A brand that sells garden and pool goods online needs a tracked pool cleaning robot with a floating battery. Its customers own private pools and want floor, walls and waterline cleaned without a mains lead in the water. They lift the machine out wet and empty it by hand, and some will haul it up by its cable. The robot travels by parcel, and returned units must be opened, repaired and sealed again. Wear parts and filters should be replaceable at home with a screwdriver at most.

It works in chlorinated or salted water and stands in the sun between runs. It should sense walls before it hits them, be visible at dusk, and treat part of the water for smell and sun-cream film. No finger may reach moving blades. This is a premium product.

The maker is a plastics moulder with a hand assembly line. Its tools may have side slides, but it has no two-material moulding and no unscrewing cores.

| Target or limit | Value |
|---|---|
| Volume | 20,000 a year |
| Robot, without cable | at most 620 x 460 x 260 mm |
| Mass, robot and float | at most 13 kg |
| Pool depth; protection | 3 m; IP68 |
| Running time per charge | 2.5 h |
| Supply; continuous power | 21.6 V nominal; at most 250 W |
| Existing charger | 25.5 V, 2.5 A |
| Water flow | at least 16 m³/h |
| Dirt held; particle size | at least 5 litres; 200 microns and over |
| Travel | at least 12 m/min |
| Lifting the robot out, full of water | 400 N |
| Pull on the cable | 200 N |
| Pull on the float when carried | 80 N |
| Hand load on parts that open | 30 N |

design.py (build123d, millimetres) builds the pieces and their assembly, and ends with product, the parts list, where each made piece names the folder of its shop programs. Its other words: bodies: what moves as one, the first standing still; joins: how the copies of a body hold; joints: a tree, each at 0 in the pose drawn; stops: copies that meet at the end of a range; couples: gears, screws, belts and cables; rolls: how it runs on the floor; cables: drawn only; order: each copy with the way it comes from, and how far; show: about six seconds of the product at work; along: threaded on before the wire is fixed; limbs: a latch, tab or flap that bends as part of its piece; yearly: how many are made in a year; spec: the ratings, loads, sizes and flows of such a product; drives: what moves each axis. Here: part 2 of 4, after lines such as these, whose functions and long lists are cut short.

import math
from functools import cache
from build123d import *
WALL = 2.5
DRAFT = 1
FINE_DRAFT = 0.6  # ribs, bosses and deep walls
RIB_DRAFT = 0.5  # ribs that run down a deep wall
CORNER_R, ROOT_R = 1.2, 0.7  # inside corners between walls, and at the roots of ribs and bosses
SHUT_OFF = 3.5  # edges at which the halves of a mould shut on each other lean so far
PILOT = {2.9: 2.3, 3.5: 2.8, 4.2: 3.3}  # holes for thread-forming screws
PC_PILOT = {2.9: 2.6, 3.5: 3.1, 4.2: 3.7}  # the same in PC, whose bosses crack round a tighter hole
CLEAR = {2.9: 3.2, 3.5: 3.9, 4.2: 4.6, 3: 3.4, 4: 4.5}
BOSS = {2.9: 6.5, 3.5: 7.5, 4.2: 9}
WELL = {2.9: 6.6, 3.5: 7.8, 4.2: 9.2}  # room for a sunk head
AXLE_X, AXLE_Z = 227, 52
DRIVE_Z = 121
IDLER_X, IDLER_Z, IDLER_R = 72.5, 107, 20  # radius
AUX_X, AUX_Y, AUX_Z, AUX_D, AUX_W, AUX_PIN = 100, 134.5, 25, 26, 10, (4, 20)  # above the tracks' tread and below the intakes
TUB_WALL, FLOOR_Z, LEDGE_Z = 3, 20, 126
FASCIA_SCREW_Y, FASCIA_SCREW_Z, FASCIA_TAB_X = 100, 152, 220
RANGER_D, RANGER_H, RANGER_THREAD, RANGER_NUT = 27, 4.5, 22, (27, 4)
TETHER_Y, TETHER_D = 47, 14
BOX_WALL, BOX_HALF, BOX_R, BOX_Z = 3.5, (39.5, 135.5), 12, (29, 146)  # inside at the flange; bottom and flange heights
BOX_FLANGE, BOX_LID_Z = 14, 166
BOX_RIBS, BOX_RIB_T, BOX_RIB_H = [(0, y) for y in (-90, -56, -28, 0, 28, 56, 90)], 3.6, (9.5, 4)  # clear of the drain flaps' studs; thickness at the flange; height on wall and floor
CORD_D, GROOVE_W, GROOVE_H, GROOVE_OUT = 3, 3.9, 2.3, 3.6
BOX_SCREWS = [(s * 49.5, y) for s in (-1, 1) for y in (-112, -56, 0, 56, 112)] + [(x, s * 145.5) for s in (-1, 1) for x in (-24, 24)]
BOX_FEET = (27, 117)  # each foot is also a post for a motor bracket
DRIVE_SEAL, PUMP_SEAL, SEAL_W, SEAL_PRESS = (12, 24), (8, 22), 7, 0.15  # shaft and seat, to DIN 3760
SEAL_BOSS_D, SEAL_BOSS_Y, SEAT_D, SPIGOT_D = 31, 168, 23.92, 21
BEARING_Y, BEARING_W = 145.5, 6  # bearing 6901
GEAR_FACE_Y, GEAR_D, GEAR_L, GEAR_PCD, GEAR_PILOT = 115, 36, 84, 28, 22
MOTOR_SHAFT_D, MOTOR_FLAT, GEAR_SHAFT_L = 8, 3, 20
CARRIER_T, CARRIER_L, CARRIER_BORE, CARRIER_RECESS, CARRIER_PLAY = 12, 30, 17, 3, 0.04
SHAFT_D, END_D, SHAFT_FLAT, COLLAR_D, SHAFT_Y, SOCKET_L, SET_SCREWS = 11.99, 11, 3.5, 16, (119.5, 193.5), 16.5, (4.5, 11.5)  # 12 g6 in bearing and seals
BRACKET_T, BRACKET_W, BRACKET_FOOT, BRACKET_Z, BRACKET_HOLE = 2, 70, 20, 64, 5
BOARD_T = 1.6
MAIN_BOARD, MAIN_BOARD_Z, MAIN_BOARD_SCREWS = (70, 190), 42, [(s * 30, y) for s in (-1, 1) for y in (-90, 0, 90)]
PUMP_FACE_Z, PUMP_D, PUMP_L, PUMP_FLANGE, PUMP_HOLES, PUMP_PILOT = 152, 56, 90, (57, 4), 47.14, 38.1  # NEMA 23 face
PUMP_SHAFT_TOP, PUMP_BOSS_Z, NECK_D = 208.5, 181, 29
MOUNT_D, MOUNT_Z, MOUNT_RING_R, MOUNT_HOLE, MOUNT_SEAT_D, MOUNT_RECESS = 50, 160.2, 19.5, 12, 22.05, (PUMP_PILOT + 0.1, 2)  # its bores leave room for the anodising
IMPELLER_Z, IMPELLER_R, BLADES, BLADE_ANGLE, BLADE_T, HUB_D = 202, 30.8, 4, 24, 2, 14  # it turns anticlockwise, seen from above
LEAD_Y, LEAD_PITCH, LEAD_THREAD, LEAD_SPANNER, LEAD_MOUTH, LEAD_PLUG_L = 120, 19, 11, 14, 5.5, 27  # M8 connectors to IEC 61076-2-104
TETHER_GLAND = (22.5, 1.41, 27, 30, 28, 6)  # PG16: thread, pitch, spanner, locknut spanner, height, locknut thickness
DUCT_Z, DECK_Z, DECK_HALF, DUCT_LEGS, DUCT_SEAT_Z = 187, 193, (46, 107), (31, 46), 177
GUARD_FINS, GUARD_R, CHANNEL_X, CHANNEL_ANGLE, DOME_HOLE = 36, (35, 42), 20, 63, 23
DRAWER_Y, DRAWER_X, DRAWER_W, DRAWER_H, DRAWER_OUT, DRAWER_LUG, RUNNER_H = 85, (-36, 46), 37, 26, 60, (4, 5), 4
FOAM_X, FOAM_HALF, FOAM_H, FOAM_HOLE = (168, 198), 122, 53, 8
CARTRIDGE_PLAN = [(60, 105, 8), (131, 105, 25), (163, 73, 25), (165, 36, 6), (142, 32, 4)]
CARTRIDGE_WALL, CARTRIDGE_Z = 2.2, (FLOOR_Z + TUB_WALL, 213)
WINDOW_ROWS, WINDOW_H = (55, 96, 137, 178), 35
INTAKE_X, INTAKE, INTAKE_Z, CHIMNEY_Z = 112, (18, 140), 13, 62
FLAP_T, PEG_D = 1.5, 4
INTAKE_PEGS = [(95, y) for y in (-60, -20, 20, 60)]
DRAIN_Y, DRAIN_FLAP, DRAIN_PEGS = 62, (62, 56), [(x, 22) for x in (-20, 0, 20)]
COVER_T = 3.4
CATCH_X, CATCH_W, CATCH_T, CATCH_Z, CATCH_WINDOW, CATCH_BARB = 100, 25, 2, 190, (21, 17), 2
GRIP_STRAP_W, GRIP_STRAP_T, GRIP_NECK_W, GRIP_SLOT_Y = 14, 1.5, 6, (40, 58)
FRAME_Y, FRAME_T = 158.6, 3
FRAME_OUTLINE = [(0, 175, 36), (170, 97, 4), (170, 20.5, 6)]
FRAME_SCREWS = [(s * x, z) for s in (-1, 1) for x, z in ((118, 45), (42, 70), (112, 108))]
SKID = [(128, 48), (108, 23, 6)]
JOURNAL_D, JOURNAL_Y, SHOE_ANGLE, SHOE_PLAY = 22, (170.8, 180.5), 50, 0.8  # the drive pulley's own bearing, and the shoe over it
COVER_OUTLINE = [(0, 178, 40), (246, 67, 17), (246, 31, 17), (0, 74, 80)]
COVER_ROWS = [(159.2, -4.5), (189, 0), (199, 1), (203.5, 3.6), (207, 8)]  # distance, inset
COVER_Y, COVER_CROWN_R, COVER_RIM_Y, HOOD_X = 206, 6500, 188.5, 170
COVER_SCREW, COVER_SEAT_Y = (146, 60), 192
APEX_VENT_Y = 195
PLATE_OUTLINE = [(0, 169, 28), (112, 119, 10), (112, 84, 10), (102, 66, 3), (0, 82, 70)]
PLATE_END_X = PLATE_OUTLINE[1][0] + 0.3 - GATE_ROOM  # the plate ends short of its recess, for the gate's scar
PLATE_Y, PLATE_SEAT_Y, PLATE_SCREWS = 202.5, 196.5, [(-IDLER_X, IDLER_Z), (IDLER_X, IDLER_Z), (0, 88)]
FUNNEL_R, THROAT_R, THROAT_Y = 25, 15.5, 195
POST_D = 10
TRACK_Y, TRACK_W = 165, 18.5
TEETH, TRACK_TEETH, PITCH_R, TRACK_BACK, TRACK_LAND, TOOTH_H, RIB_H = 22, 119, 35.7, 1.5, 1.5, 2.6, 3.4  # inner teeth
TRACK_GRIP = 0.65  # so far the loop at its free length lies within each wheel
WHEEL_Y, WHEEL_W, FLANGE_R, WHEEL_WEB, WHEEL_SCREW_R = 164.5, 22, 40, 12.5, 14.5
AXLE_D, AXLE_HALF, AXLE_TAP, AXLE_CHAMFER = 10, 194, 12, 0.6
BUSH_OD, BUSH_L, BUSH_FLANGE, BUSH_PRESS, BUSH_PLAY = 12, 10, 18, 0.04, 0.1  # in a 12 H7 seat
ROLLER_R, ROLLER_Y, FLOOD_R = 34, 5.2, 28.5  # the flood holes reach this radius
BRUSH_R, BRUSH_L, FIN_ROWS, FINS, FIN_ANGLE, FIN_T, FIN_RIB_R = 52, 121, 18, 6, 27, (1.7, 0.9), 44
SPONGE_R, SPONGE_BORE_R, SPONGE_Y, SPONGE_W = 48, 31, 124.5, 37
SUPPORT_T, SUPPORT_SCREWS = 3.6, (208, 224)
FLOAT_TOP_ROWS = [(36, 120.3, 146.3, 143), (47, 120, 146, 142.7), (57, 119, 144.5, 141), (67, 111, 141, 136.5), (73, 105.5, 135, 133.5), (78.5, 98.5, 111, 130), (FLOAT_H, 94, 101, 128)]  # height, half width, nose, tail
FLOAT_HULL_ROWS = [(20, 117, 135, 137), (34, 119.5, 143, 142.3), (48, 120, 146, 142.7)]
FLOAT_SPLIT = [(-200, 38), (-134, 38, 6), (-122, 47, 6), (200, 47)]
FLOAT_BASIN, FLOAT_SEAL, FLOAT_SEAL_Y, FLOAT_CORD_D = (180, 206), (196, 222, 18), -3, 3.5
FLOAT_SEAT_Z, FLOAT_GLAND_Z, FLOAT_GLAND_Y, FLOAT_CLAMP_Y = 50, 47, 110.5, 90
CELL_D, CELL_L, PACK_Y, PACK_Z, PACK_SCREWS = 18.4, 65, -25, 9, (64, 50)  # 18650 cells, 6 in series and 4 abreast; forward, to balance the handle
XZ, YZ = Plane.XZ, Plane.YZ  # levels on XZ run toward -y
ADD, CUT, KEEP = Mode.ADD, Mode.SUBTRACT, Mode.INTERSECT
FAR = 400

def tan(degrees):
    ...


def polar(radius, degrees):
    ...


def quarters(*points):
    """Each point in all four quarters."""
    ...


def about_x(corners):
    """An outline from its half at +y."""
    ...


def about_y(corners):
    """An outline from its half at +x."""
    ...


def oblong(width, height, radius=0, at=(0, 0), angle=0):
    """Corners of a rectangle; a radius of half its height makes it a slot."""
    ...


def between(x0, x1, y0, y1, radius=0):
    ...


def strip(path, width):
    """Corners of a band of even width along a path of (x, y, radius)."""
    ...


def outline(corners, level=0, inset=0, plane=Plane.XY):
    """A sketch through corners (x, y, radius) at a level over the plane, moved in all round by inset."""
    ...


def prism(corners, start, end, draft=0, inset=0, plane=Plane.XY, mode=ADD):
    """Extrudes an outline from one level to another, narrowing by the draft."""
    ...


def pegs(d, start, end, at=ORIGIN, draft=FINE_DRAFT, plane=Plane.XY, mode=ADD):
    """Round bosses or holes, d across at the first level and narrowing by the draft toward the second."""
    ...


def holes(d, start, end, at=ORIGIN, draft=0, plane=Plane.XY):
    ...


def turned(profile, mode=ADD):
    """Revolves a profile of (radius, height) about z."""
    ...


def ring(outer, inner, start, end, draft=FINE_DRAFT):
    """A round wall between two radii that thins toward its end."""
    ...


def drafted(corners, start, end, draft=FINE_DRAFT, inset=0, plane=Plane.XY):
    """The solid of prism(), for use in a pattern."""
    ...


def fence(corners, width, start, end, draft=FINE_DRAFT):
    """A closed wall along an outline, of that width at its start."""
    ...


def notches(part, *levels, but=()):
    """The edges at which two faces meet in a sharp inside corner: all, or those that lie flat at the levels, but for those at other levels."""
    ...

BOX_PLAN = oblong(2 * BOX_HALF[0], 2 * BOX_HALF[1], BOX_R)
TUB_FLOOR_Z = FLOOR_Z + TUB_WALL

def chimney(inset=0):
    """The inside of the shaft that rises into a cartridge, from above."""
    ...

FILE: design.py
def blade_plane(k):
    return Plane(Rot(0, 0, k * 360 / BLADES) * Rot(-BLADE_ANGLE, 0, 0))


def flat_bore(d, flat, floor, mouth, both=False):
    """Cuts the seat for a shaft with a flat toward +y, or on both sides; it fits at its floor and opens toward its mouth."""
    with BuildPart() as seat:
        pegs(d + 0.04, floor, mouth, draft=-0.5)
        prism(between(-d, d, -flat - 0.02 if both else -d, flat + 0.02), floor, mouth, -0.5, mode=KEEP)
    add(seat.part, mode=CUT)


def make_impeller():
    top = PUMP_SHAFT_TOP - IMPELLER_Z
    with BuildPart() as blade:
        prism(oblong(80, 80), -BLADE_T / 2, BLADE_T / 2, plane=blade_plane(0))
        pegs(HUB_D - 0.2, -5, 5, draft=0)
        fillet(notches(blade.part), BLADE_T / 2)
        prism([(0, 0), polar(60, -39), polar(60, 39)], -20, 20, mode=KEEP)
        pegs(2 * IMPELLER_R, -20, 20, draft=0, mode=KEEP)
    with BuildPart() as impeller:
        turned([(0, -10), (HUB_D / 2 - 0.3, -10), (HUB_D / 2, -3.5), (HUB_D / 2, 3.5), (HUB_D / 2 - 0.4, top + WALL, 1.5), (0, top + WALL)])
        with PolarLocations(0, BLADES):
            add(blade.part)
        flat_bore(MOTOR_SHAFT_D, MOTOR_FLAT, top, -10)
        holes(CLEAR[4], top, top + WALL)
    return impeller.part


def make_carbon_drawer():
    x0, x1 = DRAWER_X
    body = between(x0, x1, -DRAWER_W / 2, DRAWER_W / 2, 2)
    with BuildPart() as drawer:
        prism(body, DRAWER_H, RUNNER_H, DRAFT)
        with BuildPart(mode=CUT):
            prism(body, DRAWER_H, RUNNER_H + 1.8, DRAFT, 1.8)
            prism(between(x0, x0 + DRAWER_LUG[0], -DRAWER_LUG[1] / 2, DRAWER_LUG[1] / 2), DRAWER_H, RUNNER_H, -DRAFT, mode=CUT)
        prism(oblong(*DRAWER_LUG, 0, (x0 + DRAWER_LUG[0] / 2, 0)), DRAWER_H, DRAWER_H + 3)
        for end, gap in ((x0 + 3, 1 - CHANNEL_X), (x1 - 5, CHANNEL_X - 1)):  # runners: the water leaves sideways between them
            prism(strip(about_x([(gap, 16), (end, 16, 3)]), 1.8), RUNNER_H, 0, 2)
        prism(between(x1 - 1, x1 + 11, -15, 15, 3), DRAWER_H - 2, DRAWER_H)  # pull tab
        holes(3, DRAWER_H - 2, DRAWER_H, [(x1 + 6, y) for y in (-9, -3, 3, 9)])
        add([drafted(oblong(4, 24, 2, (x, 0)), RUNNER_H, RUNNER_H + 2, 0) for x in range(x0 + 9, x1 - 5, 8)], mode=CUT)
    return drawer.part


def make_carbon_pack():
    with BuildPart() as pack:
        prism(between(DRAWER_X[0] + 2.2, DRAWER_X[1], -DRAWER_W / 2, DRAWER_W / 2, 8), RUNNER_H + 1.8, DRAWER_H - 1.5, inset=2.4)
    return pack.part


def cartridge_body(inset, bottom, top=CARTRIDGE_Z[1]):
    """The cartridge's tapered form between two heights, moved in by inset."""
    with BuildPart() as body:
        extrude(outline(about_x(CARTRIDGE_PLAN), top, inset + (CARTRIDGE_Z[1] - top) * tan(FINE_DRAFT)), top - bottom, (0, 0, -1), taper=FINE_DRAFT)
    return body.part


def make_cartridge():
    floor, top = CARTRIDGE_Z

    def windows(columns, start, end, plane, rows=WINDOW_ROWS):
        return [drafted(between(a, b, z - WINDOW_H / 2, z + WINDOW_H / 2, 2), start, end, 0, plane=plane) for a, b in columns for z in rows]

    with BuildPart() as cartridge:
        add(cartridge_body(0, floor))
        add(cartridge_body(CARTRIDGE_WALL, floor + CARTRIDGE_WALL), mode=CUT)
        add(windows([(y - 16, y + 16) for y in (-76, -38, 0, 38, 76)], 55, 68, YZ), mode=CUT)
        add(windows([(43, 62), (-62, -43), (67, 96), (-96, -67)], 130, 170, YZ), mode=CUT)
        for s in (1, -1):
            add(windows([(71, 94), (99, 122)], s * 97, s * 110, XZ, WINDOW_ROWS[:-1]), mode=CUT)
            prism(oblong(*CATCH_WINDOW, 0.5, (CATCH_X, CATCH_Z - CATCH_WINDOW[1] / 2)), s * 97, s * 110, plane=XZ, mode=CUT)  # a finger presses the cover's catch here
        # the intake rises into the basket, so that dirt cannot fall back
        prism(chimney(), floor + 1, CHIMNEY_Z, FINE_DRAFT, -CARTRIDGE_WALL)
        prism(chimney(), floor, CHIMNEY_Z - CARTRIDGE_WALL, FINE_DRAFT, mode=CUT)
        prism(oblong(*INTAKE, 5, (INTAKE_X, 0)), CHIMNEY_Z - CARTRIDGE_WALL, CHIMNEY_Z, mode=CUT)
        holes(PEG_D, CHIMNEY_Z - CARTRIDGE_WALL, CHIMNEY_Z, INTAKE_PEGS)
    return cartridge.part


CATCH_Y, CATCH_TIP_Z = CARTRIDGE_PLAN[0][1] - CARTRIDGE_WALL - 0.5, CATCH_Z - CATCH_WINDOW[1] - 2  # outer face and end of the catch's arm


def make_filter_mesh():
    with BuildPart() as mesh:
        add(cartridge_body(CARTRIDGE_WALL, 33, 199))
        add(cartridge_body(CARTRIDGE_WALL + 0.3, 32, 200), mode=CUT)
        prism(between(CATCH_X - CATCH_W / 2 - 2, CATCH_X + CATCH_W / 2 + 2, CATCH_TIP_Z - 3, 200), -110, 110, plane=XZ, mode=CUT)
    return mesh.part


def catch(s):
    """A long arm behind the cartridge's window, and on it a button that is also its barb: 9 N of a finger frees it.."""
    root, hook, tip = CARTRIDGE_Z[1] + 1, CATCH_Z - 0.25, CATCH_Y + 0.25 + CATCH_BARB
    arm = [(CATCH_Y - CATCH_T - 0.4, root), (CATCH_Y - CATCH_T + 0.1, CATCH_TIP_Z), (CATCH_Y - 0.3, CATCH_TIP_Z), (CATCH_Y, hook), (CATCH_Y - 0.25, root)]
    button = [(CATCH_Y - 1, hook), (tip, hook), (tip - 0.1, hook - 4), (CATCH_Y - 0.3, hook - 15), (CATCH_Y - 1, hook - 15)]
    with BuildPart() as pad:
        prism([(s * y, z) for y, z in button], CATCH_X - CATCH_W, CATCH_X + CATCH_W, plane=YZ)
        prism(oblong(CATCH_WINDOW[0] - 1, FAR, 0, (CATCH_X, 0)), hook, CATCH_TIP_Z, DRAFT, mode=KEEP)
    with BuildPart() as snap:
        prism([(s * y, z) for y, z in arm], CATCH_X - CATCH_W, CATCH_X + CATCH_W, plane=YZ)
        prism(oblong(CATCH_W, FAR, 0, (CATCH_X, 0)), root, CATCH_TIP_Z, SHUT_OFF, mode=KEEP)
        add(pad.part)
    return snap.part


def make_cartridge_cover():
    seat, edge = CARTRIDGE_Z[1], about_x(CARTRIDGE_PLAN)
    zigzag = [(66 if k % 2 else 138, y) for k, y in enumerate(range(-96, 97, 32))]
    with BuildPart() as cover:
        prism(edge, seat, seat + COVER_T, DRAFT)
        prism(edge, seat + 2, seat + 4, -10, 4, mode=CUT)
        for a, b in zip(zigzag, zigzag[1:]):
            prism(strip([a, b], 3), seat + 1.5, seat + 3.2)
        prism(oblong(GRIP_STRAP_W + 6, 170, 2, (CATCH_X, 0)), seat + 1.5, seat + 3.3)
        prism(oblong(GRIP_STRAP_W + 0.6, 2 * GRIP_SLOT_Y[1] + 4, 0, (CATCH_X, 0)), seat + 2, seat + 4, mode=CUT)  # the strap lies here, and covers its slots
        for s in (1, -1):
            prism(between(CATCH_X - GRIP_NECK_W / 2 - 0.3, CATCH_X + GRIP_NECK_W / 2 + 0.3, s * GRIP_SLOT_Y[0], s * GRIP_SLOT_Y[1]), seat, seat + 2, mode=CUT)
            prism(oblong(1.8, 196, 0, (CATCH_X + s * (GRIP_STRAP_W / 2 + 2.5), 0)), seat, seat - 16, FINE_DRAFT)  # these carry the strap's pull to the catches
            add([drafted(oblong(1.8, 30, 0, (x, s * y)), seat, seat - 4, 2) for x, y in ((63.5, 60), (138.4, 15.5))])  # these locate it
            prism(oblong(CATCH_W + 1, 6, 0, (CATCH_X, s * (CATCH_Y + 2.75))), seat - 1, seat + 4, mode=CUT)
            add(catch(s))
    return cover.part


INTAKE_FLAP = between(INTAKE_X - 23, INTAKE_X + INTAKE[0] / 2 + 4, -INTAKE[1] / 2 - 4, INTAKE[1] / 2 + 4, 6)
STRAP_STEP_Y, STRAP_LIES_Z, STRAP_HANGS_Z = GRIP_SLOT_Y[1] - 0.75, CARTRIDGE_Z[1] + 2 + GRIP_STRAP_T / 2, CARTRIDGE_Z[1] - 0.1 - GRIP_STRAP_T / 2
STRAP_SIDE = [(STRAP_STEP_Y + 9, STRAP_HANGS_Z), (STRAP_STEP_Y, STRAP_HANGS_Z), (STRAP_STEP_Y - 0.6, STRAP_LIES_Z), (24, STRAP_LIES_Z), (12, STRAP_LIES_Z + 4)]


def make_cartridge_strap():
    """Lies flat on the cover but for a low arch in the middle; when it is pulled, its T ends run in along their slots and it bows into a handle."""
    step = STRAP_STEP_Y
    edge = [(GRIP_STRAP_W / 2, step - 3), (GRIP_NECK_W / 2, step - 3), (GRIP_NECK_W / 2, step + 2.5), (GRIP_STRAP_W / 2, step + 2.5), (GRIP_STRAP_W / 2, step + 9)]
    with BuildPart() as strap:
        prism(strip(about_y(STRAP_SIDE), GRIP_STRAP_T), -GRIP_STRAP_W, GRIP_STRAP_W, plane=YZ)
        prism(about_y([(x, -y) for x, y in reversed(edge)] + edge), 200, 230, mode=KEEP)
    return strap.part


def flap(corners, studs, wall):
    """A rubber flap with barbed studs, which are pulled through a wall of that thickness.."""
    with BuildPart() as rubber:
        prism(corners, 0, FLAP_T)
        pegs(PEG_D, FLAP_T, FLAP_T + wall, studs, 0)
        pegs(PEG_D + 1.4, FLAP_T + wall, FLAP_T + wall + 4, studs, 22)
    return rubber.part


def make_intake_flap():
    return flap(INTAKE_FLAP, INTAKE_PEGS, CARTRIDGE_WALL)


def make_drain_flap():
    return flap(oblong(*DRAIN_FLAP, 6), DRAIN_PEGS, TUB_WALL)


def make_auxiliary_wheel():
    r, half = AUX_D / 2, AUX_W / 2
    with BuildPart() as wheel:
        turned(about_x([(AUX_PIN[0] / 2 - 0.005, half), (4, half), (4.2, 1.2), (r - 2.5, 1.2), (r - 2.3, half - 0.5), (r - 0.3, half - 0.5, 1), (r, 0)]))
    return wheel.part


FOAM_Z = LEDGE_Z + TUB_WALL
FOAM_HOLES = [(s * FASCIA_SCREW_Y, FASCIA_SCREW_Z - FOAM_Z) for s in (1, -1)]


def make_trim_foam():
    """The flooded robot weighs 9.9 kg and displaces 9.6 litres, with its centre of buoyancy 2 over its centre of mass.."""
    with BuildPart() as foam:
        prism(between(*FOAM_X, -FOAM_HALF, FOAM_HALF), 0, FOAM_H)
        holes(FOAM_HOLE, *FOAM_X, FOAM_HOLES, plane=YZ)  # a driver reaches the fascia's screws
    return foam.part


# ---------------------------------------------------------------- sealed motor unit
def box_body(inset=0):
    """The motor box's trough; with the wall as inset, its room."""
    with BuildPart() as body:
        prism(BOX_PLAN, BOX_Z[1], BOX_Z[0] + inset, FINE_DRAFT, inset - BOX_WALL)
        fillet(body.edges().group_by(Axis.Z)[0], 1.5 * BOX_WALL - inset)
    return body.part


def box_rib():
    """It runs from flange to flange round the trough, and bears the water's pressure on the long walls."""
    top, low = BOX_Z[1] - 3, BOX_Z[0] - BOX_RIB_H[1]
    reach = BOX_HALF[0] + BOX_WALL + BOX_RIB_H[0]
    with BuildPart() as rib:
        prism(oblong(FAR, BOX_RIB_T), top, low, RIB_DRAFT)
        prism(about_y([(reach, top), (reach - (top - low) * tan(FINE_DRAFT), low, 12)]), -BOX_RIB_T, BOX_RIB_T, plane=XZ, mode=KEEP)
    return rib.part


FOOT_PILOT_Z = TUB_FLOOR_Z + 14.5


def make_motor_box():
    bottom, rim = BOX_Z
    floor, axis = bottom + BOX_WALL, [(0, DRIVE_Z)]
    with BuildPart() as box:
        add(box_body())
        loft([outline(BOX_PLAN, z, inset) for z, inset in ((rim, -BOX_FLANGE), (rim - 4, 0.1 - BOX_FLANGE), (rim - 4.4, -2))], ruled=True)
        pegs(BOSS[4.2], TUB_FLOOR_Z, bottom + 1, quarters(BOX_FEET), -FINE_DRAFT)
        for s in (1, -1):
            pegs(SEAL_BOSS_D + 0.6, s * (BOX_HALF[1] + 1), s * SEAL_BOSS_Y, axis, 0.7, XZ)
        fillet(notches(box.part), CORNER_R)
        with Locations(*BOX_RIBS):
            add(box_rib())
        fillet(notches(box.part), ROOT_R)
        pegs(BOSS[3.5], rim - 1, rim - 13, BOX_SCREWS, DRAFT)
        add(box_body(BOX_WALL), mode=CUT)
        add(fence(oblong(2 * (BOX_HALF[0] + GROOVE_OUT), 2 * (BOX_HALF[1] + GROOVE_OUT), BOX_R + GROOVE_OUT), GROOVE_W, rim, rim - GROOVE_H, 2), mode=CUT)
        holes(PC_PILOT[3.5], rim, rim - 11, BOX_SCREWS, FINE_DRAFT)
        for s in (1, -1):  # bored in line: the seat of the bearing and two lip seals, and behind it that of the motor carrier
            holes(SEAT_D, s * SEAL_BOSS_Y, s * BEARING_Y, axis, plane=XZ)
            holes(DRIVE_SEAL[1] + 1.2, s * SEAL_BOSS_Y, s * (SEAL_BOSS_Y - 1.5), axis, 25, XZ)
            holes(SPIGOT_D, s * BEARING_Y, s * (BOX_HALF[1] - 2), axis, plane=XZ)
        pegs(BOSS[4.2], BRACKET_Z, floor - 1, quarters(BOX_FEET), -FINE_DRAFT)
        pegs(BOSS[2.9], MAIN_BOARD_Z, floor - 1, MAIN_BOARD_SCREWS, -FINE_DRAFT)
        fillet(notches(box.part, floor), ROOT_R)
        add([drafted(between(x + math.copysign(3, x), math.copysign(BOX_HALF[0], x), y - 1.2, y + 1.2), floor - 1, BRACKET_Z - 2) for x, y in quarters(BOX_FEET)])
        holes(PC_PILOT[4.2], TUB_FLOOR_Z, FOOT_PILOT_Z, quarters(BOX_FEET), FINE_DRAFT)
        holes(PC_PILOT[4.2], BRACKET_Z, FOOT_PILOT_Z + BOX_WALL, quarters(BOX_FEET), FINE_DRAFT)
        holes(PC_PILOT[2.9], MAIN_BOARD_Z, floor + 0.5, MAIN_BOARD_SCREWS, FINE_DRAFT)
    return box.part


def box_lid_body(inset=0):
    """The lid's dome; with the wall as inset, its room."""
    return drafted(BOX_PLAN, BOX_Z[1], BOX_LID_Z - inset, DRAFT, inset - BOX_WALL)


PUMP_SCREWS = quarters((PUMP_HOLES / 2, PUMP_HOLES / 2))
LEAD_SOCKETS = [(s * (k - 1.5) * LEAD_PITCH, s * LEAD_Y) for s in (1, -1) for k in range(4)]


def make_box_lid():
    rim, ceiling = BOX_Z[1], BOX_LID_Z - BOX_WALL
    with BuildPart() as lid:
        add(box_lid_body())
        prism(BOX_PLAN, rim, rim + BOX_WALL, DRAFT, -BOX_FLANGE)
        add(box_lid_body(BOX_WALL), mode=CUT)
        fillet(notches(lid.part), BOX_WALL / 2)
        fillet(lid.edges().group_by(Axis.Z)[-1], WALL)
        holes(CLEAR[3.5], rim, rim + BOX_WALL, BOX_SCREWS)
        # seats of the pump motor and its mount, with the groove for the mount's O-ring
        pegs(BOSS[4.2], PUMP_FACE_Z, ceiling + 1, PUMP_SCREWS, -FINE_DRAFT)
        holes(PC_PILOT[4.2], PUMP_FACE_Z, ceiling + 0.3, PUMP_SCREWS, FINE_DRAFT)
        for s in (1, -1):
            ring(*sorted((MOUNT_RING_R + s * GROOVE_W / 2, MOUNT_RING_R + s * (GROOVE_W / 2 + 2)), reverse=True), ceiling, MOUNT_Z, 2)
        holes(TETHER_GLAND[0] + 0.2, ceiling, BOX_LID_Z, [(0, TETHER_Y)])
        holes(LEAD_THREAD + 0.2, ceiling, BOX_LID_Z, LEAD_SOCKETS)
        pegs(BOSS[3.5], DUCT_SEAT_Z, BOX_LID_Z - 1, quarters(DUCT_LEGS), -FINE_DRAFT)
        fillet(notches(lid.part, ceiling), ROOT_R)
        fillet(notches(lid.part, BOX_LID_Z), BOX_WALL / 2)
        holes(NECK_D + 0.3, BOX_LID_Z, ceiling, draft=-DRAFT)
        holes(PC_PILOT[3.5], DUCT_SEAT_Z, BOX_LID_Z - 0.3, quarters(DUCT_LEGS), FINE_DRAFT)
    return lid.part


def make_pump_mount():
    """Carries the pump motor's heat through the lid into the water, and holds the two lip seals true to its pilot."""
    r, neck, seat, (recess, depth) = MOUNT_D / 2, NECK_D / 2, MOUNT_SEAT_D / 2, MOUNT_RECESS
    with BuildPart() as mount:
        turned([(recess / 2, PUMP_FACE_Z + depth), (recess / 2, PUMP_FACE_Z + 0.4), (recess / 2 + 0.4, PUMP_FACE_Z), (r - 0.5, PUMP_FACE_Z), (r, PUMP_FACE_Z + 0.5), (r, MOUNT_Z), (neck, MOUNT_Z), (neck, PUMP_BOSS_Z - 1), (neck - 1, PUMP_BOSS_Z),
                (seat + 0.5, PUMP_BOSS_Z), (seat, PUMP_BOSS_Z - 1), (seat, BOX_LID_Z), (MOUNT_HOLE / 2, BOX_LID_Z), (MOUNT_HOLE / 2, PUMP_FACE_Z + depth)])
    return mount.part


def make_mount_ring():
    with BuildPart() as o_ring:
        Torus(MOUNT_RING_R, CORD_D / 2)
    return o_ring.part


def cord(corners, d):
    """A round cord along a closed outline. Its EPDM is of 40 Shore A: a harder one bends the mouldings apart between their screws."""
    path = outline(corners).outer_wire()
    with BuildPart() as loop:
        with BuildSketch(Plane(path @ 0, z_dir=path % 0)):
            Circle(d / 2)
        sweep(path=path)
    return loop.part


def make_box_gasket():
    return cord(oblong(2 * (BOX_HALF[0] + GROOVE_OUT), 2 * (BOX_HALF[1] + GROOVE_OUT), BOX_R + GROOVE_OUT), CORD_D)


GEAR_SCREWS = [polar(GEAR_PCD / 2, 45 + 90 * k) for k in range(4)]
BRACKET_RISE = DRIVE_Z - BRACKET_Z  # from the foot's underside to the motor's axis
BRACKET_TOP, BRACKET_CORNER, BRACKET_Y, BRACKET_BORE = BRACKET_RISE + 19, 14, GEAR_FACE_Y + CARRIER_T, SPIGOT_D + 0.4

def make_motor_carrier():
    """Centres the gear motor by its pilot, and itself by a spigot in the box's bore, in line with bearing and seals; z = 0 lies on the motor."""
    r, recess, spigot, bore = GEAR_D / 2, (GEAR_PILOT + CARRIER_PLAY) / 2, (SPIGOT_D - CARRIER_PLAY) / 2, CARRIER_BORE / 2
    with BuildPart() as carrier:
        turned([(recess, CARRIER_RECESS), (recess, 0.4), (recess + 0.4, 0), (r - 0.5, 0), (r, 0.5), (r, CARRIER_T), (spigot, CARRIER_T), (spigot, CARRIER_L - 0.8), (spigot - 0.8, CARRIER_L), (bore, CARRIER_L), (bore, CARRIER_RECESS)])
        holes(CLEAR[3], 0, CARRIER_T, GEAR_SCREWS)
    return carrier.part


def make_motor_bracket():
    """A torque arm with wide holes, so that the carrier alone locates the motor. z = 0 is the foot's underside, y = 0 the face on the carrier."""
    t, half = BRACKET_T, BRACKET_W / 2
    with BuildPart() as bracket:
        prism([(-BRACKET_FOOT, 0), (t, 0, 2 * t), (t, BRACKET_TOP), (0, BRACKET_TOP), (0, t, t), (-BRACKET_FOOT, t)], -half, half, plane=YZ)
        prism(about_y([(half, -1), (half, BRACKET_TOP, BRACKET_CORNER)]), -30, 30, plane=XZ, mode=KEEP)
        holes(BRACKET_BORE, 1, -t, [(0, BRACKET_RISE)], plane=XZ)
        holes(CLEAR[3], 1, -t, [(x, BRACKET_RISE + z) for x, z in GEAR_SCREWS], plane=XZ)
        holes(BRACKET_HOLE, 0, t, [(s * BOX_FEET[0], BOX_FEET[1] - BRACKET_Y) for s in (1, -1)])
    return bracket.part


SHAFT_L, COLLAR_L, LAND_END, FLAT_L = SHAFT_Y[1] - SHAFT_Y[0], BEARING_Y - 1 - SHAFT_Y[0], SEAL_BOSS_Y + 1.5 - SHAFT_Y[0], SHAFT_Y[1] - JOURNAL_Y[1] + 0.5
LEAD_IN, TAP_DRILL = 2, 3.3


def drilled(d, mouth, depth, way=-1):
    """A drilled hole on the axis, with its 118 degree point."""
    turned([(0, mouth), (d / 2, mouth), (d / 2, mouth + way * depth), (0, mouth + way * (depth + d / 2 / tan(59)))], CUT)


def make_output_shaft():
    """It carries torque only. The seals' lips clear the thin end with its flats, and ride up a cone onto the ground land."""
    r, end, collar = SHAFT_D / 2, END_D / 2, COLLAR_D / 2
    with BuildPart() as shaft:
        turned([(0, 0), (collar - 0.5, 0), (collar, 0.5), (collar, COLLAR_L), (r, COLLAR_L), (r, LAND_END), (end, LAND_END + LEAD_IN), (end, SHAFT_L - 0.8), (end - 0.8, SHAFT_L), (0, SHAFT_L)])
        drilled(MOTOR_SHAFT_D - 0.2, 0, SOCKET_L, 1)
        holes(MOTOR_SHAFT_D + 0.05, 0, SOCKET_L - 0.5)
        for s in (1, -1):
            prism(between(-r, r, s * SHAFT_FLAT, s * (r + 1)), SHAFT_L - FLAT_L, SHAFT_L, mode=CUT)
        holes(4, 0, -COLLAR_D, [(0, z) for z in SET_SCREWS], plane=XZ)
    return shaft.part


def make_main_board():
    with BuildPart() as board:
        prism(oblong(*MAIN_BOARD, 3), 0, BOARD_T)
        holes(CLEAR[2.9], 0, BOARD_T, MAIN_BOARD_SCREWS)
    return board.part


def make_gear_motor():
    """Brushless, with Hall sensors and a 100 : 1 planetary gearbox; z = 0 is its face."""
    with BuildPart() as motor:
        r = GEAR_D / 2
        turned([(MOTOR_SHAFT_D / 2 + 0.05, 2.5), (GEAR_PILOT / 2, 2.5), (GEAR_PILOT / 2, 0), (r, 0), (r, -40), (r - 0.6, -40), (r - 0.6, -41), (r - 0.1, -41), (r - 0.1, -GEAR_L, 1.5), (0, -GEAR_L), (0, -10), (MOTOR_SHAFT_D / 2 + 0.05, -10)])
        holes(3, 0, -7, GEAR_SCREWS)
    return motor.part


def make_gear_motor_shaft():
    with BuildPart() as shaft:
        pegs(MOTOR_SHAFT_D, -9.9, GEAR_SHAFT_L, draft=0)
        prism(between(-5, 5, MOTOR_FLAT, 5), GEAR_SHAFT_L - 15, GEAR_SHAFT_L, mode=CUT)
    return shaft.part


def make_pump_motor():
    """Brushless, with Hall sensors and two ball bearings; z = 0 is its face."""
    with BuildPart() as motor:
        prism(oblong(PUMP_FLANGE[0], PUMP_FLANGE[0], 5), -PUMP_FLANGE[1], 0)
        turned([(0, 1.6), (PUMP_PILOT / 2, 1.6), (PUMP_PILOT / 2, -1), (PUMP_D / 2, -1), (PUMP_D / 2, -PUMP_L, 3), (0, -PUMP_L)])
        holes(CLEAR[4.2] + 0.4, 0, -PUMP_FLANGE[1], PUMP_SCREWS)
        holes(MOTOR_SHAFT_D + 0.1, 1.6, -20)
    return motor.part


def make_pump_shaft():
    top = PUMP_SHAFT_TOP - PUMP_FACE_Z
    with BuildPart() as shaft:
        turned([(0, -19.9), (MOTOR_SHAFT_D / 2, -19.9), (MOTOR_SHAFT_D / 2, top - 0.6), (MOTOR_SHAFT_D / 2 - 0.6, top), (0, top)])
        prism(between(-5, 5, MOTOR_FLAT, 5), top - 18, top, mode=CUT)
        holes(4, top, top - 11)
    return shaft.part


def lip_seal(d, seat):
    """Rotary shaft seal with a dust lip, which is drawn just clear; its open side is at +z. A pair stands face to face, with both springs in the grease between them."""
    r, h, w = d / 2, (seat + SEAL_PRESS - d) / 2, SEAL_W
    case = [(0.93, 0), (1, 0.1), (1, 0.9), (0.93, 1), (0.76, 1), (0.72, 0.95), (0.72, 0.28)]
    lips = [(0.3, 0.28), (0.25, 0.42), (0.3, 0.56), (0.36, 0.88), (0.3, 0.95), (0.23, 0.95), (0, 0.72), (0.16, 0.28), (0.01, 0.05), (0.05, 0)]
    with BuildPart() as seal:
        turned([(r + a * h, b * w) for a, b in case] + [(r + a * w, b * w) for a, b in lips])
    return seal.part


def make_drive_seal():
    return lip_seal(*DRIVE_SEAL)


def make_pump_seal():
    return lip_seal(*PUMP_SEAL)


def make_bearing_outer_ring():
    r = DRIVE_SEAL[1] / 2
    with BuildPart() as outer:
        turned([(7.95, 0), (r - 0.3, 0), (r, 0.3), (r, BEARING_W - 0.3), (r - 0.3, BEARING_W), (7.95, BEARING_W)])
    return outer.part


def make_bearing_inner_ring():
    with BuildPart() as inner:
        ring(7.9, DRIVE_SEAL[0] / 2, 0, BEARING_W, 0)
    return inner.part


def hexagon(across_flats, start, end):
    prism([polar(across_flats / math.sqrt(3), 60 * k) for k in range(6)], start, end)


def gland(size, bore):
    """Cable gland with its sealing ring and dome nut; z = 0 is the wall's outer face."""
    thread, _, spanner, _, height, nut = size
    with BuildPart() as body:
        turned([(0, -nut - 4), (thread / 2, -nut - 4), (thread / 2, 0), (spanner / 2, 0), (spanner / 2, 1), (thread / 2, 1), (thread / 2, 11), (spanner / 2 - 0.3, 11), (spanner / 2 - 0.3, height, spanner / 5), (0, height)])
        hexagon(spanner, 1, 6)
        hexagon(spanner, 10, height - 7)
        holes(bore, -nut - 4, height)
    return body.part


def locknut(thread, spanner, thickness):
    with BuildPart() as nut:
        hexagon(spanner, -thickness, 0)
        holes(thread, -thickness, 0)
    return nut.part


def make_tether_gland():
    return gland(TETHER_GLAND, TETHER_D)


def make_tether_gland_nut():
    return locknut(TETHER_GLAND[0], TETHER_GLAND[3], TETHER_GLAND[5])


def make_lead_socket():
    """It passes through the lid from inside, and seals by a ring in its flange; z = 0 is the lid's outer face."""
    with BuildPart() as socket:
        turned([(0, -13), (4, -13), (4, -BOX_WALL - 1), (LEAD_THREAD / 2, -BOX_WALL - 1), (LEAD_THREAD / 2, LEAD_MOUTH), (4, LEAD_MOUTH), (4, LEAD_MOUTH - 7), (0, LEAD_MOUTH - 7)])
        hexagon(LEAD_SPANNER, -BOX_WALL - 3, -BOX_WALL)
    return socket.part


def make_lead_socket_nut():
    return locknut(LEAD_THREAD, LEAD_SPANNER, 2.5)


def make_lead_plug():
    """Moulded on the lead of a ranger or lamp; z = 0 is the underside of its knurled ring."""
    with BuildPart() as plug:
        turned([(0, -6), (4, -6), (4, 0), (5, 0), (5, 7), (4.2, 7), (4.5, 18), (2.4, LEAD_PLUG_L), (0, LEAD_PLUG_L)])
    return plug.part


def make_desiccant_bag():
    with BuildPart() as bag:
        prism(oblong(40, 14, 6), -17, 17, plane=XZ)
    return bag.part


def make_ranger():
    """A potted ultrasonic transducer; z = 0 is the underside of its head."""
    with BuildPart() as ranger:
        turned([(0, -15), (RANGER_THREAD / 2, -15), (RANGER_THREAD / 2, 0), (RANGER_D / 2, 0), (RANGER_D / 2, RANGER_H, 1.5), (0, RANGER_H)])
    return ranger.part


def make_ranger_nut():
    return locknut(RANGER_THREAD, *RANGER_NUT)


# ---------------------------------------------------------------- track sides: x along the robot, y up, z outward
def make_side_frame():
    face, idlers = FRAME_Y + FRAME_T, PLATE_SCREWS[:2]
    cover_screws = [(s * COVER_SCREW[0], COVER_SCREW[1]) for s in (1, -1)]
    skid_y, (roof, tip), nest, r = TRACK_Y + TRACK_W, JOURNAL_Y, SEAL_BOSS_D / 2 + 0.25, JOURNAL_D / 2
    shoe_r = PITCH_R + TRACK_BACK + RIB_H + SHOE_PLAY + 1.4
    shoe_x, shoe_z = polar(shoe_r / math.cos(math.radians(4)), 86 - SHOE_ANGLE)
    with BuildPart() as journal:  # it nests on the box's boss and takes the track's pull
        turned([(nest, FRAME_Y), (nest + 2.8, FRAME_Y), (nest + 2.6, roof, 1.5), (r, roof), (r - 0.09, tip - 0.5), (r - 0.6, tip), (r - 2.6, tip), (r - 2.5, roof - WALL), (nest - 0.1, roof - WALL)])
    with BuildPart() as frame:
        prism(about_y(FRAME_OUTLINE), FRAME_Y, face, DRAFT)
        holes(2 * nest + 2, FRAME_Y, face, [(0, DRIVE_Z)])
        add(journal.part.moved(Pos(0, DRIVE_Z)))
        # the shoe leaves the track no room to jump a tooth
        prism(strip(about_y([(shoe_x, DRIVE_Z + shoe_z), (0, DRIVE_Z + shoe_r / math.cos(math.radians(SHOE_ANGLE)), shoe_r)]), 2.8), face - 1, skid_y, FINE_DRAFT)
        # a ribbed skid backs the track's lower run
        prism(strip(about_y(SKID), 2.8), face - 1, skid_y, FINE_DRAFT)
        prism(oblong(2 * SKID[0][0] - 2, 2.6, 0, (0, 56)), face - 1, face + 2.5)
        for x in (-75, -22, 22, 75):
            prism(strip([(x, SKID[1][1]), (x * 0.8, 56)], 2.4), face - 1, skid_y - 2, FINE_DRAFT)
        # posts for the idlers and the cover
        pegs(POST_D + 6, face - 1, WHEEL_Y - 0.3, idlers, 3)
        pegs(POST_D, face, PLATE_SEAT_Y, idlers, 0.5)
        pegs(BOSS[3.5] + 1, face - 1, COVER_SEAT_Y, cover_screws)
        for at in cover_screws:  # gussets: these posts carry the axles' load
            for length, angle in ((28, 90), (22, 0)):
                loft([outline(oblong(length, 2.6, 0, at, angle), face - 1), outline(oblong(7, 2, 0, at, angle), COVER_RIM_Y - 1)], ruled=True)
        fillet(notches(frame.part, but=[roof, roof - WALL, WHEEL_Y - 0.3]), ROOT_R)  # the seats of box, pulley and idlers stay square
        holes(CLEAR[3.5], FRAME_Y, face, FRAME_SCREWS)
        holes(PILOT[3.5], PLATE_SEAT_Y, PLATE_SEAT_Y - 14, idlers, FINE_DRAFT)
        holes(5, FRAME_Y, PLATE_SEAT_Y - 16.5, idlers, DRAFT)
        holes(PILOT[3.5], COVER_SEAT_Y, COVER_SEAT_Y - 14, cover_screws, FINE_DRAFT)
        holes(4, FRAME_Y, COVER_SEAT_Y - 16.5, cover_screws, DRAFT)
    return frame.part


def cover_crown(below=0):
    """The cover's face is an arc, seen from above."""
    return Solid.make_cylinder(COVER_CROWN_R - below, FAR, Plane((0, -100, COVER_Y - COVER_CROWN_R), (0, 0, -1), (0, 1, 0)))


@cache
def cover_body(inset=0):
    """The side cover as one solid, or the room that a wall of that thickness leaves in it."""
    drops = (1, 0, 0.2, 0.5, 0.6)
    with BuildPart() as body:
        loft([outline(about_y(COVER_OUTLINE), z - drop * inset, step + inset) for (z, step), drop in zip(COVER_ROWS, drops)], ruled=True)
        add(cover_crown(inset), mode=KEEP)
        prism(about_y(PLATE_OUTLINE), PLATE_Y - inset, 210, -2, -0.3 - 0.6 * inset, mode=CUT)
    return body.part


@cache
def under_hood():
    """Inside the cover's rim only the hood over the track stands."""
    with BuildPart() as room:
        prism(about_y([(HOOD_X, 88), (HOOD_X, 130), (FAR, 130), (FAR, -50)]), 155, COVER_RIM_Y, SHUT_OFF)
    return room.part


def make_side_cover():
    screws = [(s * COVER_SCREW[0], COVER_SCREW[1]) for s in (1, -1)]
    axles, idlers, low = [(s * AXLE_X, AXLE_Z) for s in (1, -1)], PLATE_SCREWS[:2], PLATE_SCREWS[2:]
    with BuildPart() as cover:
        add(cover_body())
        add(cover_body(WALL), mode=CUT)
        add(under_hood(), mode=CUT)
        add([drafted(oblong(12, 3.2, 1.6, (x, APEX_VENT_Y)), -185, -160, 0, plane=XZ) for x in (-14, 0, 14)], mode=CUT)  # air leaves at the apex
        holes(2 * FUNNEL_R, PLATE_Y - WALL, PLATE_Y, [(0, DRIVE_Z)])
        # wells for the screws into the side frame
        pegs(WELL[3.5] + 4.2, COVER_SEAT_Y, 202.5, screws, -DRAFT)
        holes(WELL[3.5], COVER_SEAT_Y + WALL, 207, screws, -DRAFT)
        holes(CLEAR[3.5], COVER_SEAT_Y, COVER_SEAT_Y + WALL, screws)
        # sleeves that keep the idlers on their posts
        pegs(WELL[3.5] + 8, WHEEL_Y + WHEEL_W - 1.7, PLATE_Y - 1, idlers, -FINE_DRAFT)
        holes(WELL[3.5] + 3.8, WHEEL_Y + WHEEL_W - 2, PLATE_Y, idlers, -FINE_DRAFT)
        pegs(WELL[3.5] + 7.6, PLATE_SEAT_Y - 2, PLATE_Y - 1, low, -DRAFT)
        pegs(BOSS[3.5], PLATE_SEAT_Y - 12, PLATE_SEAT_Y - 1, low, -FINE_DRAFT)
        holes(WELL[3.5] + 3.8, PLATE_SEAT_Y, PLATE_Y, low, -DRAFT)
        holes(PILOT[3.5], PLATE_SEAT_Y, PLATE_SEAT_Y - 12, low, FINE_DRAFT)
        # sockets for the axles' ends
        pegs(AXLE_D + 5, WHEEL_Y + WHEEL_W + 1.3, 200.5, axles, -DRAFT)
        holes(AXLE_D + 0.1, AXLE_HALF, AXLE_HALF - 8, axles, -DRAFT)
        holes(8.6, AXLE_HALF + WALL, 207, axles, -DRAFT)
        holes(CLEAR[4], AXLE_HALF, AXLE_HALF + WALL, axles)
        add([drafted(oblong(22, 6, 3, (x - math.copysign(12, x), z + 1.5), -math.copysign(7, x)), 201.6, 207, -5) for x, z in axles], mode=CUT)
        add([drafted(oblong(13, 3.6, 1.8, (x - math.copysign(15.5, x), z + 1.9), -math.copysign(7, x)), 198, 203, -2) for x, z in axles], mode=CUT)
    return cover.part


def make_cover_plate():
    """The inset plate with its funnel round the drive pulley's hub."""
    with BuildPart() as funnel:
        turned([(THROAT_R, THROAT_Y), (THROAT_R + 2.6, THROAT_Y), (FUNNEL_R - 0.6, PLATE_Y), (FUNNEL_R, PLATE_Y + 1), (FUNNEL_R, COVER_Y - 0.5), (THROAT_R, THROAT_Y + 1)])
        with PolarLocations(0, 24):  # fine ribs
            add(drafted([(THROAT_R + 0.6, THROAT_Y + 1), (FUNNEL_R - 1, COVER_Y - 2), (FUNNEL_R - 1.2, COVER_Y - 1.4), (THROAT_R + 0.6, THROAT_Y + 2.4)], -0.6, 0.6, 0, plane=XZ))
    with BuildPart() as plate:
        prism(about_y(PLATE_OUTLINE), PLATE_Y, COVER_Y + 1, 2)
        add(cover_crown(), mode=KEEP)
        prism(oblong(2 * PLATE_END_X, FAR), PLATE_Y, COVER_Y + 1, 2, mode=KEEP)
        holes(2 * FUNNEL_R - 4, PLATE_Y, COVER_Y + 0.5, [(0, DRIVE_Z)], -32)
        add(funnel.part.moved(Pos(0, DRIVE_Z)))
        pegs(WELL[3.5] + 3.4, PLATE_SEAT_Y, PLATE_Y + 1, PLATE_SCREWS, -FINE_DRAFT)
        holes(WELL[3.5] - 0.4, PLATE_SEAT_Y + WALL, COVER_Y + 1, PLATE_SCREWS, -DRAFT)
        holes(CLEAR[3.5], PLATE_SEAT_Y, PLATE_SEAT_Y + WALL, PLATE_SCREWS)
    return plate.part


# The track's pitch line at its free length: under the wheels, up beneath the idlers and over the drive pulley. A negative radius bends it backward.
FREE_R, BACK_R = PITCH_R - TRACK_GRIP, TRACK_GRIP - IDLER_R - TRACK_BACK - RIB_H
TRACK_TURNS = [((0, DRIVE_Z), FREE_R), ((-IDLER_X, IDLER_Z), BACK_R), ((-AXLE_X, AXLE_Z), FREE_R), ((AXLE_X, AXLE_Z), FREE_R), ((IDLER_X, IDLER_Z), BACK_R)]


def track_line(offset=0):
    """The closed line that lies so far outside the pitch line; it starts at the top of the drive pulley."""
    circles = [(Vector(*centre), r + offset) for centre, r in TRACK_TURNS]
    normals = []
    for (a, ra), (b, rb) in zip(circles, circles[1:] + circles[:1]):
        normals.append((b - a).normalized().rotate(Axis.Z, -math.degrees(math.acos((ra - rb) / (b - a).length))))
    stops = [(circles[0], Vector(0, 1), normals[0]), *zip(circles[1:], normals, normals[1:]), (circles[0], normals[-1], Vector(0, 1))]
    arcs = [Edge.make_tangent_arc(c + a * r, Vector(-a.Y, a.X), c + b * r) for (c, r), a, b in stops]
    return Wire([edge for arc, following in zip(arcs, arcs[1:]) for edge in (arc, Edge.make_line(arc @ 1, following @ 0))] + arcs[-1:])


@cache
def track_stations():
    """Place and heading of each tooth."""
    line = track_line()
    return [(line @ (k / TRACK_TEETH), line % (k / TRACK_TEETH)) for k in range(TRACK_TEETH)]


def mesh_angle(centre):
    """How far a toothed wheel at that centre is turned to stand in mesh with the track."""
    seated = [p - Vector(*centre) for p, _ in track_stations() if abs((p - Vector(*centre)).length - FREE_R) < 0.01]
    middle = seated[len(seated) // 2]
    return math.degrees(math.atan2(middle.Y, middle.X))


def make_track():
    """Polyurethane of 54 Shore D (150 MPa, so EA = 8300 N). It is 6.6 shorter than its path, for 45 N of tension; the rated 84 N of pull leaves both runs taut
    and stretches a pitch by 0.1. Moulded in the form in which it runs, not round."""
    tooth = about_y([(1.3, TRACK_LAND + TOOTH_H), (2.2, TRACK_LAND - 0.4)])
    rib = about_y([(2.9, 0.4 - TRACK_BACK), (2.3, -TRACK_BACK - RIB_H + 0.1)])
    with BuildPart() as track:
        with BuildSketch():
            add(Face(track_line(TRACK_BACK), [track_line(-TRACK_LAND)]))
            with Locations(*[Pos(p) * Rot(0, 0, math.degrees(math.atan2(way.Y, way.X))) for p, way in track_stations()]):
                add([outline(tooth), outline(rib)])
        extrude(amount=TRACK_W)
    return track.part


def toothed_rim(width):
    """The rim of the wheels and the drive pulley, with a gap on +x."""
    tip, root = PITCH_R - TRACK_LAND - 0.05, PITCH_R - TRACK_LAND - TOOTH_H - 0.3
    gap = [(tip, -4.7, 0.5), (root, -3.1, 0.4), (root, 3.1, 0.4), (tip, 4.7, 0.5)]  # radius, degrees, round
    prism([(*polar(r, k * 360 / TEETH + a), fillet_r) for k in range(TEETH) for r, a, fillet_r in gap], width, 0, 0.5)
    turned([(0, 0), (root - 2.2, 0), (root - 2.4, WHEEL_WEB, CORNER_R), (0, WHEEL_WEB)], CUT)
    turned([(0, WHEEL_WEB + WALL), (root - 2.4, WHEEL_WEB + WALL, CORNER_R), (root - 2.2, WHEEL_W), (0, WHEEL_W)], CUT)
    return root - 2.2


WHEEL_SCREWS = [polar(WHEEL_SCREW_R, 120 * k) for k in range(3)]


def make_end_wheel():
    web_top, flange = WHEEL_WEB + WALL, WHEEL_W - WALL
    with BuildPart() as wheel:
        inner = toothed_rim(flange)
        turned([(inner, flange), (FLANGE_R, flange), (FLANGE_R - 0.1, WHEEL_W, 1.2), (inner + 0.1, WHEEL_W, 0.8)])
        holes(BUSH_OD + 2, WHEEL_WEB, web_top)
        turned([(BUSH_OD / 2, WHEEL_W - 0.5), (BUSH_OD / 2 + 0.4, WHEEL_W), (BUSH_OD / 2 + 2.6, WHEEL_W), (BUSH_OD / 2 + 2.8, web_top), (BUSH_OD / 2 + 2.8, WHEEL_WEB), (BUSH_OD / 2 + 2.5, -2), (BUSH_OD / 2 + 0.3, -2), (BUSH_OD / 2, WHEEL_WEB + 2)])
        ring(22.6, 20.8, web_top - 1, WHEEL_W - 2, DRAFT)
        with PolarLocations(0, 12, 15):
            add(drafted(between(21.7, inner + 0.8, -0.8, 0.8), web_top - 1, WHEEL_W - 3, DRAFT))
        holes(CLEAR[3.5], WHEEL_WEB, web_top, WHEEL_SCREWS)
        holes(5, WHEEL_WEB, web_top, [polar(FLOOD_R - 2.5, 30 * k) for k in range(12)])  # the roller floods and drains through these
    return wheel.part


SLEEVE_Z, HUB_TOP = [y + 0.3 - WHEEL_Y for y in JOURNAL_Y], THROAT_Y + 1 - WHEEL_Y


def make_drive_pulley():
    """It runs on the side frame's journal and floats on the shaft's flats. The cover's funnel, in which its hub shows, keeps it on."""
    (mouth, roof), web_top, sleeve, hub, rim = SLEEVE_Z, WHEEL_WEB + WALL, JOURNAL_D / 2 + 2.6, END_D / 2 + 2.6, THROAT_R - 0.7
    with BuildPart() as pulley:
        inner = toothed_rim(WHEEL_W - WALL)
        turned([(0, mouth), (sleeve, mouth), (sleeve + 0.1, WHEEL_WEB), (rim, web_top), (rim - 0.2, HUB_TOP), (rim - 2.3, HUB_TOP), (rim - 2.5, roof + WALL, CORNER_R), (hub + 0.15, roof + WALL, CORNER_R), (hub, HUB_TOP, 1), (0, HUB_TOP)])
        fillet(notches(pulley.part), CORNER_R)
        with PolarLocations(0, 3, 30):
            add(drafted(between(hub - 1, rim - 1, -1.1, 1.1), roof + 1, HUB_TOP - 2))
        with PolarLocations(0, 6):
            add(drafted(between(sleeve - 1, inner + 0.8, -0.9, 0.9), WHEEL_WEB + 1, mouth + 1))
            add(drafted(between(rim - 1, THROAT_R + 2.4, -1.1, 1.1), web_top - 1, THROAT_Y - 0.5 - WHEEL_Y))
        fillet(notches(pulley.part), ROOT_R)
        holes(JOURNAL_D + 0.2, mouth, roof, draft=0.5)
        flat_bore(END_D + 0.06, SHAFT_FLAT + 0.03, SHAFT_Y[1] + 0.3 - WHEEL_Y, roof, both=True)
    return pulley.part


def make_idler():
    width, bore = WHEEL_W - 2, POST_D / 2 + 0.15
    with BuildPart() as idler:
        turned([(bore, 0), (bore + 2.2, 0), (bore + 2.4, 8.8, CORNER_R), (IDLER_R - 2.6, 8.8, CORNER_R), (IDLER_R - 2.4, 0), (IDLER_R - 0.15, 0, 1.2), (IDLER_R, width / 2), (IDLER_R - 0.15, width), (IDLER_R - 2.4, width), (IDLER_R - 2.6, 11.2, CORNER_R), (bore + 2.4, 11.2, CORNER_R), (bore + 2.2, width), (bore - 0.18, width)])
    return idler.part


ROLLER_L = WHEEL_Y - ROLLER_Y


def make_roller_body():
    """z = 0 is the face that takes the wheel; the tube runs toward -z."""
    with BuildPart() as roller:
        turned([(BUSH_OD / 2 + 2.6, 0), (FLANGE_R, 0), (FLANGE_R, -2.3), (ROLLER_R, -WALL, ROOT_R), (ROLLER_R, -ROLLER_L + 1), (ROLLER_R - 0.4, -ROLLER_L), (ROLLER_R - 2, -ROLLER_L), (ROLLER_R - 3.4, -WALL - 0.5, CORNER_R), (BUSH_OD / 2 + 2.6, -WALL - 0.5)])
        pegs(BOSS[3.5], WHEEL_WEB, -1, WHEEL_SCREWS, -FINE_DRAFT)
        fillet(notches(roller.part, 0), ROOT_R)
        holes(PILOT[3.5], WHEEL_WEB, -0.5, WHEEL_SCREWS, FINE_DRAFT)
        holes(8, 0, -WALL - 0.5, [polar(FLOOD_R - 4, 30 + 60 * k) for k in range(6)])  # the roller floods
    return roller.part


def make_roller_cap():
    """Carries the roller's inner end, and lets the water in."""
    bore, spigot = BUSH_OD / 2, ROLLER_R - 2.05
    with BuildPart() as cap:
        turned([(bore + 0.4, -2), (ROLLER_R - 0.4, -2), (ROLLER_R - 0.4, 0), (spigot, 0), (spigot - 0.17, 9.5), (spigot - 0.6, 10), (spigot - 1.9, 10), (spigot - 2.1, 0.4), (bore + 2.6, 0.4), (bore + 2.4, 8), (bore + 0.1, 8), (bore, 5.8), (bore, 0.4), (bore + 0.1, -1.6)])
        with PolarLocations(0, 6):
            add(drafted(between(bore + 1.5, spigot - 1, -0.8, 0.8), 0, 7))
        fillet(notches(cap.part, but=[0]), ROOT_R)  # the seat of the tube's end stays square
        holes(12, -2, 0.4, [polar(FLOOD_R - 6, 30 + 60 * k) for k in range(6)])
    return cap.part


def make_brush_mat():
    """Rows of fins in a V. Their thin tips, beyond the ribs, fold under the pump's thrust until the sponge rings bear."""
    step = BRUSH_L / FINS
    with BuildPart() as fin:
        prism(about_x([(ROLLER_R + 1, FIN_T[0] / 2), (BRUSH_R - 0.3, FIN_T[1] / 2)]), -step / 2 - 0.2, step / 2 + 0.2)
        prism([(ROLLER_R + 0.5, 0), (FIN_RIB_R, 0), (FIN_RIB_R - 1.5, 8), (ROLLER_R + 0.5, 8)], -0.8, 0.8)
    places = []
    for k in range(FINS):
        along = (k + 0.5) * step - BRUSH_L / 2
        lag = math.degrees(abs(along) * tan(FIN_ANGLE) / (BRUSH_R - 4))
        places += [Pos(0, 0, along + BRUSH_L / 2) * Rot(0, 0, row * 360 / FIN_ROWS + lag) * Rot(-math.copysign(FIN_ANGLE, along), 0, 0) for row in range(FIN_ROWS)]
    with BuildPart() as mat:
        ring(ROLLER_R + 2.4, 0.98 * ROLLER_R, 0, BRUSH_L, 0)  # stretched on
        with Locations(*places):
            add(fin.part)
    return mat.part


def make_sponge_ring():
    """PVA foam, at its dry size; it swells in the water."""
    with BuildPart() as sponge:
        ring(SPONGE_R, SPONGE_BORE_R, 0, SPONGE_W, 0)  # stretched on
    return sponge.part


def make_axle():
    r = AXLE_D / 2
    with BuildPart() as axle:
        turned(about_x([(0, AXLE_HALF), (r - AXLE_CHAMFER, AXLE_HALF), (r, AXLE_HALF - AXLE_CHAMFER)]))
        for s in (1, -1):
            holes(4, s * AXLE_HALF, s * (AXLE_HALF - AXLE_TAP))
            drilled(TAP_DRILL, s * AXLE_HALF, AXLE_TAP + 3, -s)
    return axle.part


def make_bush():
    """z = 0 is the flange's underside; the bore is as it stands after pressing in."""
    r, bore = (BUSH_OD + BUSH_PRESS) / 2, (AXLE_D + BUSH_PLAY) / 2
    with BuildPart() as bush:
        turned([(bore, 1), (BUSH_FLANGE / 2, 1), (BUSH_FLANGE / 2, 0), (r, 0), (r, 1.8 - BUSH_L), (r - 0.45, 1 - BUSH_L), (bore, 1 - BUSH_L)])
    return bush.part


def make_centre_support():
    """Hangs from the tub between two half rollers and carries the axle's middle."""
    with BuildPart() as support:
        prism([(SUPPORT_SCREWS[0], LEDGE_Z), (AXLE_X - 12, AXLE_Z - 11, 10), (AXLE_X + 11, AXLE_Z - 11, 10), (AXLE_X + 9, 100, 20), (SUPPORT_SCREWS[1], LEDGE_Z - 14), (SUPPORT_SCREWS[1], LEDGE_Z)], -SUPPORT_T / 2, SUPPORT_T / 2)
        pegs(BOSS[3.5], -LEDGE_Z, 15 - LEDGE_Z, [(x, 0) for x in SUPPORT_SCREWS], 0, XZ)
        holes(PILOT[3.5], -LEDGE_Z, 12.5 - LEDGE_Z, [(x, 0) for x in SUPPORT_SCREWS], FINE_DRAFT, XZ)
        holes(AXLE_D + 0.2, -SUPPORT_T, SUPPORT_T, [(AXLE_X, AXLE_Z)])
    return support.part


# ---------------------------------------------------------------- float
def float_plan(half, nose, tail):
    return about_y([(half - 22, -nose, 14), (half, 19 - nose, 12), (half, tail - 24, 12), (half - 20, tail, 12)])


@cache
def float_top_body(inset=0):
    """The float's top as one solid, or the room that a wall of that thickness leaves in it."""
    drops, insets = (1, 0, 0.25, 0.55, 0.8, 0.95, 1), (1, 1, 0.95, 0.85, 0.6, 0.35, 0.3)
    with BuildPart() as body:
        loft([outline(float_plan(*row), z - drop * inset, inset * part) for (z, *row), drop, part in zip(FLOAT_TOP_ROWS, drops, insets)], ruled=True)
    return body.part


@cache
def float_hull_body(inset=0):
    with BuildPart() as body:
        loft([outline(float_plan(*row), z + lift * inset, inset) for (z, *row), lift in zip(FLOAT_HULL_ROWS, (1, 0.2, 1))], ruled=True)
        prism(oblong(*FLOAT_BASIN, 18, (0, FLOAT_SEAL_Y)), FLOAT_HULL_ROWS[0][0] + inset, inset, 8, inset * 0.85)
    return body.part


def float_half(way):
    """All that lies over (1) or under (-1) the seam between top and hull."""
    return drafted([*FLOAT_SPLIT, (FLOAT_SPLIT[-1][0], way * 200), (FLOAT_SPLIT[0][0], way * 200)], -200, 200, 0, plane=YZ)


FLOAT_SEAL_PLAN = oblong(*FLOAT_SEAL, (0, FLOAT_SEAL_Y))
STERN_Y, STERN_HALF = FLOAT_SEAL_Y + FLOAT_SEAL[1] / 2, 76  # the sealed room's rear wall
FLOAT_LEDGE_Z = FLOAT_HULL_ROWS[0][0] + WALL
CABLE_ARCH = about_y([(17, FLOAT_GLAND_Z + 17, 16.5), (17, FLOAT_GLAND_Z - 17, 16.5)])
PACK_EARS = [(x, PACK_Y + y) for x, y in quarters(PACK_SCREWS)]
PACK_SEAT_Z, PACK_HALF = PACK_Z + 12, (3 * CELL_D + 1.5, CELL_L + 1.5)
